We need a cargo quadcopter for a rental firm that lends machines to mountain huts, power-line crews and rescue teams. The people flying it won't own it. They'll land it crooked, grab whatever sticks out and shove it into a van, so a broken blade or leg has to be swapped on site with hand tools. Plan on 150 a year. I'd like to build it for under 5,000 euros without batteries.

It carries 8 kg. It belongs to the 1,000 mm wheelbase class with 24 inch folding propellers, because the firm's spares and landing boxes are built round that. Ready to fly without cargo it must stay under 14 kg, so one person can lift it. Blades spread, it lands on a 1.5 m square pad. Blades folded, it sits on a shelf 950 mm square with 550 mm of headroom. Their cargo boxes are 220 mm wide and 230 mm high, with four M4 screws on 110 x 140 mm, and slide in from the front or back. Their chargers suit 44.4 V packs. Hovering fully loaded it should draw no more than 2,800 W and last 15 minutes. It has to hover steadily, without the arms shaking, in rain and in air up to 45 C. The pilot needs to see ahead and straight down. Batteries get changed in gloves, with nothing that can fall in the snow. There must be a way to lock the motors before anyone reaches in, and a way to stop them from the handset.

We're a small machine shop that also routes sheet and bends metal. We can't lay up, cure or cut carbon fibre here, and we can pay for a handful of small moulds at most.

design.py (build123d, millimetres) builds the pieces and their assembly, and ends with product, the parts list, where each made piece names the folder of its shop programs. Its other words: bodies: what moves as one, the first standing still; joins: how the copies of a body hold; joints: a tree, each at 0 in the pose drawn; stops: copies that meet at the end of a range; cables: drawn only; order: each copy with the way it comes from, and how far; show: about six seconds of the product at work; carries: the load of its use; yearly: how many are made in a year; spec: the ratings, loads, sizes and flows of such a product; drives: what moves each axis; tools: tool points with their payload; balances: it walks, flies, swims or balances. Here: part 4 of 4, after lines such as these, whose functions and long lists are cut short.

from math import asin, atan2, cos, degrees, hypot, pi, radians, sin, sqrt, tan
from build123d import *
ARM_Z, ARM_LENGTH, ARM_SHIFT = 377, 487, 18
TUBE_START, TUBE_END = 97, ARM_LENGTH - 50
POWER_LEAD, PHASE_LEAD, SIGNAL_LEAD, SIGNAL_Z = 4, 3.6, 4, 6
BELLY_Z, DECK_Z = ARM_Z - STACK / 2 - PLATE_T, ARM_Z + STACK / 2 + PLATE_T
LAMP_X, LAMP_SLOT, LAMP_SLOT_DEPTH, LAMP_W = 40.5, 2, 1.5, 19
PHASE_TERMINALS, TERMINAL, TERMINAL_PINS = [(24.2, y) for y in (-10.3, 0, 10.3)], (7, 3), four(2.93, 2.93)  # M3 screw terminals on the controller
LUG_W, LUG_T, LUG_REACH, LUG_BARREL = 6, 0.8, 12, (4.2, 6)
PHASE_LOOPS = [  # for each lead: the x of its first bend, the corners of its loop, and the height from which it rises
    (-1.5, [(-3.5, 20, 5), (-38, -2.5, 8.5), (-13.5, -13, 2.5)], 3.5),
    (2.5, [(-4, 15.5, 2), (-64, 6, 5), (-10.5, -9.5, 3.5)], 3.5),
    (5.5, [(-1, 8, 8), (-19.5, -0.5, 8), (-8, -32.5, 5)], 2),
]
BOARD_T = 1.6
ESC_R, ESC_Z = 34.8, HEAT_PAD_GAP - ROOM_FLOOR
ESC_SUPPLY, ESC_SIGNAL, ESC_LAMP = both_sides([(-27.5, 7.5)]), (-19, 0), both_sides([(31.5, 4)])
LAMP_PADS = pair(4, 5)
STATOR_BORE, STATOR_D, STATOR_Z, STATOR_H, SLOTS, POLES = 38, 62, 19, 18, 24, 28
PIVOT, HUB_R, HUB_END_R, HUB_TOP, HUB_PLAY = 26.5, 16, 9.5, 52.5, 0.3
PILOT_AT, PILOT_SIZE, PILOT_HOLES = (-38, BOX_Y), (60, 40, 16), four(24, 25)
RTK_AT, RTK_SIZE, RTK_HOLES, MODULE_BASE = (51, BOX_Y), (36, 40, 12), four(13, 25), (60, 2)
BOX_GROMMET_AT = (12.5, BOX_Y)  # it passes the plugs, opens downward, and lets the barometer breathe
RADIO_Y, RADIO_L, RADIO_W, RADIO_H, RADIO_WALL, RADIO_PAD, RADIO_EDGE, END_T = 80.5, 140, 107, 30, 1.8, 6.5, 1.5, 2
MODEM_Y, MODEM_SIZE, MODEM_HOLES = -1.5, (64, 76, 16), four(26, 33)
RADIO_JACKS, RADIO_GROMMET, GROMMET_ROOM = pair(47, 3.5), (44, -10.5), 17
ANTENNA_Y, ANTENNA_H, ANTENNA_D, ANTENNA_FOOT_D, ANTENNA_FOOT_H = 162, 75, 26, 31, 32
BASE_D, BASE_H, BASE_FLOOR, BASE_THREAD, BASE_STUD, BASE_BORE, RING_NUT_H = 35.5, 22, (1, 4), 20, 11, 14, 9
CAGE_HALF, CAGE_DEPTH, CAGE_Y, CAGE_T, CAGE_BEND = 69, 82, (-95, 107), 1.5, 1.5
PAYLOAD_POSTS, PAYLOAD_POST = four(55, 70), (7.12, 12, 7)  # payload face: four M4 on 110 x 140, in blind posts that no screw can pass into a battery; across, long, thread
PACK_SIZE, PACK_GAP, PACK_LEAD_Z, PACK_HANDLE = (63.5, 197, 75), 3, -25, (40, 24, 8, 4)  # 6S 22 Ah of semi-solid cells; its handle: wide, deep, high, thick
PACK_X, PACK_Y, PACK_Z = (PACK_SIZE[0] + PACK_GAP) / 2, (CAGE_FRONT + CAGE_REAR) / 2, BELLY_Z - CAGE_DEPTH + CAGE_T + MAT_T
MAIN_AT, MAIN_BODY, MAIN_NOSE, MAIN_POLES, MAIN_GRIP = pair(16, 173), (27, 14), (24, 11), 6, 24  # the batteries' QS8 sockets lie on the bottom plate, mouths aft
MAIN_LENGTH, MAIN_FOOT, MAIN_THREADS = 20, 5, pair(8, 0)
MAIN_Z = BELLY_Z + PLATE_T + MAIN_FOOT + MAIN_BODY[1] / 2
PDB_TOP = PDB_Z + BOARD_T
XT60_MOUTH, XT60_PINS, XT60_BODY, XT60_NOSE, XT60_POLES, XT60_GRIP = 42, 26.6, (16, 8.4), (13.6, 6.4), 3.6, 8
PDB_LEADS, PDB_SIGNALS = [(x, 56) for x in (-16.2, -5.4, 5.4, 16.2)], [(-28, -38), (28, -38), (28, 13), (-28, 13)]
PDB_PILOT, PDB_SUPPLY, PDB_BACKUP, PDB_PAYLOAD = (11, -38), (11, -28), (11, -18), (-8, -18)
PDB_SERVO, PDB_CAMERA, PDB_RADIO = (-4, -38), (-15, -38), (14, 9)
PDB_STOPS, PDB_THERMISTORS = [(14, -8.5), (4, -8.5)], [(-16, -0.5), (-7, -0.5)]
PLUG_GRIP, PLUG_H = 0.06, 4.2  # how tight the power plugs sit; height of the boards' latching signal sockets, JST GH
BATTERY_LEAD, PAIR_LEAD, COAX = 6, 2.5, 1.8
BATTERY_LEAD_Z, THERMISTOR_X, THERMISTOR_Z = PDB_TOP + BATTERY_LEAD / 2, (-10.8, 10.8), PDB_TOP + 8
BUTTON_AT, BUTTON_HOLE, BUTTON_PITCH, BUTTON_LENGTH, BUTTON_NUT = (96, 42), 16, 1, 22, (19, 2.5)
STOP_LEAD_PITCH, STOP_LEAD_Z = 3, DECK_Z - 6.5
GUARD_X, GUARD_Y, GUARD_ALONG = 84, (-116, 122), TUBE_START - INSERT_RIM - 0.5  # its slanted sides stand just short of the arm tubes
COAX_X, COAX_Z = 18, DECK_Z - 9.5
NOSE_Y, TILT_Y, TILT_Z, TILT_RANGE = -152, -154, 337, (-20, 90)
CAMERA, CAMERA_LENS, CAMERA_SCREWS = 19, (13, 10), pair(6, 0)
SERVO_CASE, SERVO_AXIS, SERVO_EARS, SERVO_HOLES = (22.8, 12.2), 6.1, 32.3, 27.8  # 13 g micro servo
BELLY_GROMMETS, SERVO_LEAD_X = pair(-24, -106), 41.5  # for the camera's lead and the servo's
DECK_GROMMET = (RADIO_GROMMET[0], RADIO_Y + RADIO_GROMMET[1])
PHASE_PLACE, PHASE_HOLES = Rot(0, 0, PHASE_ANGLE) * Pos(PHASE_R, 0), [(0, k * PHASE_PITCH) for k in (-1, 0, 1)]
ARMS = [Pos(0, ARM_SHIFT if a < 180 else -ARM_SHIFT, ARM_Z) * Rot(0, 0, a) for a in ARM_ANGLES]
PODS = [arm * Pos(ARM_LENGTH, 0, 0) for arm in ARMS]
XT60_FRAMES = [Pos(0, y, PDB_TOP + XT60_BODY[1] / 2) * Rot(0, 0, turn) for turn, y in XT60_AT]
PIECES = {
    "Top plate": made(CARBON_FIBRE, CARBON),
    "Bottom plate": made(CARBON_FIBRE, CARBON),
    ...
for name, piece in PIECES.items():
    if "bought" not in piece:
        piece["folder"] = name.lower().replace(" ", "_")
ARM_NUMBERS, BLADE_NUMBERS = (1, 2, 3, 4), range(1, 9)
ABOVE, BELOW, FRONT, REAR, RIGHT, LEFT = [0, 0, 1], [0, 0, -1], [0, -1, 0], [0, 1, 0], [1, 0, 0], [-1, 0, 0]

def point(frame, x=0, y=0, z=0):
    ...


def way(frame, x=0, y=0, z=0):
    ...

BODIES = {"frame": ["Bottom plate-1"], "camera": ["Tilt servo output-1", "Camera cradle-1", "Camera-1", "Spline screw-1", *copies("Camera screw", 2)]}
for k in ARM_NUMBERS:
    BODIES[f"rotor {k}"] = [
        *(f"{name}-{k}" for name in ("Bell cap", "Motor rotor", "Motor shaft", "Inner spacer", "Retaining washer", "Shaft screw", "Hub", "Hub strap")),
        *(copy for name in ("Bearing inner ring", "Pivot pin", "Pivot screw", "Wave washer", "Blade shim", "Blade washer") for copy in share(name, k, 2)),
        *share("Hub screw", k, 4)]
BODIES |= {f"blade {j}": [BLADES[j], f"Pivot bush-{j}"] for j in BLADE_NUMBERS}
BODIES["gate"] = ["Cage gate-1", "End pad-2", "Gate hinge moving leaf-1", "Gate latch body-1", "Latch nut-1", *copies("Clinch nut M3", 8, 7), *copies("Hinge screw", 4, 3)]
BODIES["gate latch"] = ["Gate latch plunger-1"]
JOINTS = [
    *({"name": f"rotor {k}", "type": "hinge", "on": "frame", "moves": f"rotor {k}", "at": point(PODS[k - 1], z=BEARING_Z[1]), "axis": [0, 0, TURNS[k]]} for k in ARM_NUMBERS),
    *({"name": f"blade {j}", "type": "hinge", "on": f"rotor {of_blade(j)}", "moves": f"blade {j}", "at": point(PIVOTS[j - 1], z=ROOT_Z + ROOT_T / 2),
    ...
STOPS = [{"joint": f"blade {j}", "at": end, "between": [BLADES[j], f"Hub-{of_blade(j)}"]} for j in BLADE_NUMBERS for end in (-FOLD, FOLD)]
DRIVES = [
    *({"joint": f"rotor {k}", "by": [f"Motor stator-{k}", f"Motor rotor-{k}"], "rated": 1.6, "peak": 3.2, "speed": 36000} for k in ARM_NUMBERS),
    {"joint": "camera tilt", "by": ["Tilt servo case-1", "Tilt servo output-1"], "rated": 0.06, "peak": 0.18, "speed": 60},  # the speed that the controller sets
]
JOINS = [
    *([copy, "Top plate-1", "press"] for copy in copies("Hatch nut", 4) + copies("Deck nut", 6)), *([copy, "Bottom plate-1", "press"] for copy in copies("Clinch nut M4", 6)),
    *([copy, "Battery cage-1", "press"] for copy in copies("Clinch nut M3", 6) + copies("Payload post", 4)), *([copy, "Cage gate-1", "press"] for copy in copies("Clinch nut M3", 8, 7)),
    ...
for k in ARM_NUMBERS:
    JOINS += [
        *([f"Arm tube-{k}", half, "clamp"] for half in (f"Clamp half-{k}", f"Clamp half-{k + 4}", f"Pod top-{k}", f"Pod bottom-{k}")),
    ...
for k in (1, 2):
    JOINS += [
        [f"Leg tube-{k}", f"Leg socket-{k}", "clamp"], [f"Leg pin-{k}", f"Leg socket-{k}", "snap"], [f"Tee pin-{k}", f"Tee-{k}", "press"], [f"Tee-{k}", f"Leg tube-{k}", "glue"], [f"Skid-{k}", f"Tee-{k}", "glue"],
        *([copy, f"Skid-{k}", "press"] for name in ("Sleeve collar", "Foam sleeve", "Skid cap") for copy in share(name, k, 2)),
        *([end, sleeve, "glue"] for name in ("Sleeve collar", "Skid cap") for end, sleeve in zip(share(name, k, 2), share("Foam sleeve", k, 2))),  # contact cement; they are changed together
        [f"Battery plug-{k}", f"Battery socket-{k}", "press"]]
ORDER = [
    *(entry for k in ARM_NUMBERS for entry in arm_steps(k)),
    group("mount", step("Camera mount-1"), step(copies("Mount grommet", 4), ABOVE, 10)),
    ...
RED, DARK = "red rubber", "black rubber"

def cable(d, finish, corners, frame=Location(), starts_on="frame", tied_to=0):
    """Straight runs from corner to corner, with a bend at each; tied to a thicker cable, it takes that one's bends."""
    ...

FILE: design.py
def arm_cables(k):
    arm, pod, board, socket = ARMS[k - 1], PODS[k - 1], ESC_Z + BOARD_T, ARMS[k - 1].inverse() * XT60_FRAMES[k - 1]
    plug, turn = XT60_MOUTH + XT60_GRIP, way(socket, 1)[1]
    x, y, z = (arm.inverse() * Pos(*PDB_SIGNALS[k - 1], PDB_TOP + PLUG_H)).position
    beside, over, lug = 4.5 * y / abs(y), SIGNAL_Z, board + TERMINAL[1] + LUG_BARREL[0] / 2
    return [
        *(cable(POWER_LEAD, colour, [point(socket, plug, XT60_POLES * v / abs(v)), point(socket, plug + 15 + 7.5 * (v * turn > 0), XT60_POLES * v / abs(v)),
                                     (TUBE_START - 9, v, board + POWER_LEAD / 2), (ARM_LENGTH + u, v, board + POWER_LEAD / 2)], arm)
          for colour, (u, v) in zip((RED, DARK), ESC_SUPPLY)),
        cable(SIGNAL_LEAD, "grey rubber", [(x, y, z), (x, y, over), (TUBE_START - 15, beside, over), (TUBE_START + 50, beside, over), (TUBE_END - 40, 0, over), (TUBE_END + 11, 0, over),
                                           (ARM_LENGTH + ESC_SIGNAL[0] - 7, 0, board + 2.3), (ARM_LENGTH + ESC_SIGNAL[0], 0, board + 2.3)], arm),
        *(cable(PHASE_LEAD, DARK, [(u - LUG_REACH, v, lug), (first, v, lug), *loop, point(PHASE_PLACE, *hole, low), point(PHASE_PLACE, *hole, STATOR_Z - 3.6)], pod)
          for (u, v), (first, loop, low), hole in zip(PHASE_TERMINALS, PHASE_LOOPS, PHASE_HOLES)),
        *(cable(1.2, colour, [(u, v, board), (u, v, high), (LAMP_X - BOARD_T / 2, across, high)], pod) for colour, (u, v), (across, high) in zip((RED, DARK), ESC_LAMP, LAMP_PADS)),
    ]


def battery_cables():
    poles = sorted((x + s * MAIN_POLES, PACK_X * x / abs(x) + s * MAIN_POLES) for x, _ in MAIN_AT for s in (1, -1))
    cups, plug = MAIN_AT[0][1] - MAIN_LENGTH / 2, MAIN_AT[0][1] + MAIN_LENGTH / 2 + MAIN_GRIP
    rear, low, aloft = PACK_Y + PACK_SIZE[1] / 2, BELLY_Z + PACK_LEAD_Z, ARM_Z + 3

    def to_plug(x, at_pack):
        return [(at_pack, rear, low), (at_pack, rear + 17, low), (x, cups, low), (x, plug + 22, low), (x, plug + 22, MAIN_Z), (x, plug, MAIN_Z)]

    def to_guard(x, hole, high):
        return [(x, cups, MAIN_Z), (x, cups - 11, MAIN_Z), (hole, GUARD_Y[1] + 10, high)]

    return [
        *(lead for colour, (x, at_pack), pad in zip((DARK, RED, DARK, RED), poles, PDB_LEADS) for lead in (
            cable(BATTERY_LEAD, colour, to_plug(x, at_pack)), cable(BATTERY_LEAD, colour, to_guard(x, pad[0], BATTERY_LEAD_Z) + [(*pad, BATTERY_LEAD_Z)]))),
        *(lead for (x, _), hole, socket in zip(sorted(MAIN_AT), THERMISTOR_X, PDB_THERMISTORS) for lead in (
            cable(PAIR_LEAD, "grey rubber", to_plug(x, PACK_X * x / abs(x)), tied_to=BATTERY_LEAD),
            cable(PAIR_LEAD, "grey rubber", to_guard(x, hole, THERMISTOR_Z) + [(hole, GUARD_Y[1] - 20, THERMISTOR_Z), (socket[0], PDB_LEADS[0][1], aloft), (*socket, aloft), (*socket, PDB_TOP + PLUG_H)]))),
    ]


def avionics_cables():
    (gx, gy), (rx, ry), (cx, cy), (sx, sy), (bx, by) = BOX_GROMMET_AT, DECK_GROMMET, *BELLY_GROMMETS, BUTTON_AT
    pilot, receiver, modem = PILOT_AT[0] + PILOT_SIZE[0] / 2, RTK_AT[0] - RTK_SIZE[0] / 2, MODEM_SIZE[0] / 2
    socket, aloft, deck = PDB_TOP + PLUG_H, ARM_Z + 5.5, DECK_Z + 13
    high, top, apart = aloft + 0.3, deck + 2.5, 1.6
    jack, radio_jack = DECK_Z + BASE_FLOOR[0] - 8, DECK_Z + RADIO_H - RADIO_WALL - 8
    return [
        *(cable(d, "grey rubber", [(*start, socket), (*start, high), (*past, high), (gx + dx, gy + dy, high), (gx + dx, gy + dy, top), (pilot, gy + dy, top)])
          for d, start, past, (dx, dy) in ((4, PDB_PILOT, (12, -65), (0, 5)), (3, PDB_SUPPLY, (2, -65), (-4.8, 1.3)), (3, PDB_BACKUP, (-14, -88), (-4, -3.8)))),
        cable(3, "grey rubber", [(pilot, gy - 1.5, deck + 8), (gx, gy - 1.5, deck + 8), (gx, gy - 1.5, ARM_Z + 1.5), (rx + apart, ry - apart, ARM_Z + 1.5), (rx + apart, ry - apart, deck), (modem, ry - apart, deck)]),
        cable(3, "grey rubber", [(pilot, gy - 13, deck), (receiver, gy - 13, deck)]),
        cable(3, DARK, [(*PDB_RADIO, socket), (*PDB_RADIO, aloft + 2), (rx - apart, ry + apart, aloft + 2), (rx - apart, ry + apart, deck), (modem, ry + apart, deck)]),
        *(cable(COAX, "brown plastic", [(receiver, gy + dy, deck), (COAX_X, gy + dy, deck), (COAX_X, gy + dy, COAX_Z), (COAX_X, wall + 4 * side, COAX_Z), (COAX_X / 2, side * (ANTENNA_Y - BASE_D / 2), aloft),
                                        (0, side * ANTENNA_Y, aloft), (0, side * ANTENNA_Y, jack)]) for side, dy, wall in zip((-1, 1), (-2, 2), GUARD_Y)),
        *(cable(COAX, "brown plastic", [(MODEM_SIZE[0] / 2 * x / abs(x), RADIO_Y + y, deck - 4), (x, RADIO_Y + y, deck - 4), (x, RADIO_Y + y, radio_jack)]) for x, y in RADIO_JACKS),
        cable(3, DARK, [(-CAMERA / 2, TILT_Y, TILT_Z), (cx, TILT_Y, TILT_Z), (cx, cy, TILT_Z), (cx, cy, aloft), (*PDB_CAMERA, aloft), (*PDB_CAMERA, socket)], starts_on="camera"),
        *(cable(1.1, colour, [(SERVO_LEAD_X + dx, TILT_Y + SERVO_AXIS, TILT_Z), (SERVO_LEAD_X + dx, TILT_Y + 20, TILT_Z), (sx + dx, sy, TILT_Z), (sx + dx, sy, ARM_Z - 2),
                              (PDB_SERVO[0] + dx, PDB_SERVO[1], ARM_Z - 2), (PDB_SERVO[0] + dx, PDB_SERVO[1], socket)])
          for dx, colour in ((-1.25, "brown rubber"), (0, RED), (1.25, "orange rubber"))),
        *(cable(PAIR_LEAD, RED, [(bx, by + dy, BELLY_Z + BUTTON_LENGTH), (bx, by + dy, STOP_LEAD_Z), (x, by + dy, STOP_LEAD_Z), (x, y, STOP_LEAD_Z), (x, y, socket)])
          for dy, (x, y) in zip((-STOP_LEAD_PITCH / 2, STOP_LEAD_PITCH / 2), PDB_STOPS)),
    ]


CABLES = [*battery_cables(), *(lead for k in ARM_NUMBERS for lead in arm_cables(k)), *avionics_cables()]


def spin(turns):
    return {f"rotor {k}": 360 * turns for k in ARM_NUMBERS}


def fold(angle):
    return {f"blade {j}": angle for j in BLADE_NUMBERS}


PAYLOAD_KG, THRUST = 8, 118
product = {
    "name": "Carbon frame cargo quadcopter",
    "yearly": 150,
    "pieces": PIECES,
    "bodies": BODIES,
    "joins": JOINS,
    "joints": JOINTS,
    "stops": STOPS,
    "drives": DRIVES,
    "tools": [{"on": "Battery cage-1", "at": [0, 0, BELLY_Z - CAGE_DEPTH + CAGE_T - PAYLOAD_POST[1]], "payload_kg": PAYLOAD_KG}],
    "balances": True,
    "cables": CABLES,
    "order": ORDER,
    "show": [
        {"move": fold(-80), "seconds": 0.7},
        {"light": True, "seconds": 0.3},
        {"move": spin(1) | fold(0), "seconds": 1},
        {"move": spin(6) | {"camera tilt": TILT_RANGE[1]}, "seconds": 2, "steady": True},
        {"move": spin(11) | {"camera tilt": 0}, "seconds": 2, "steady": True},
    ],
    "carries": [{"on": ["Battery cage-1"], "newtons": round(9.81 * PAYLOAD_KG)}],
    "spec": {
        "grams": 12800,
        "volts": 44.4,
        "watts": 2800,  # hovering with the full payload
        "loads": [{"on": f"Hub-{k}", "newtons": THRUST, "way": ABOVE, "at": point(PODS[k - 1], z=HUB_TOP)} for k in ARM_NUMBERS],
    },
}
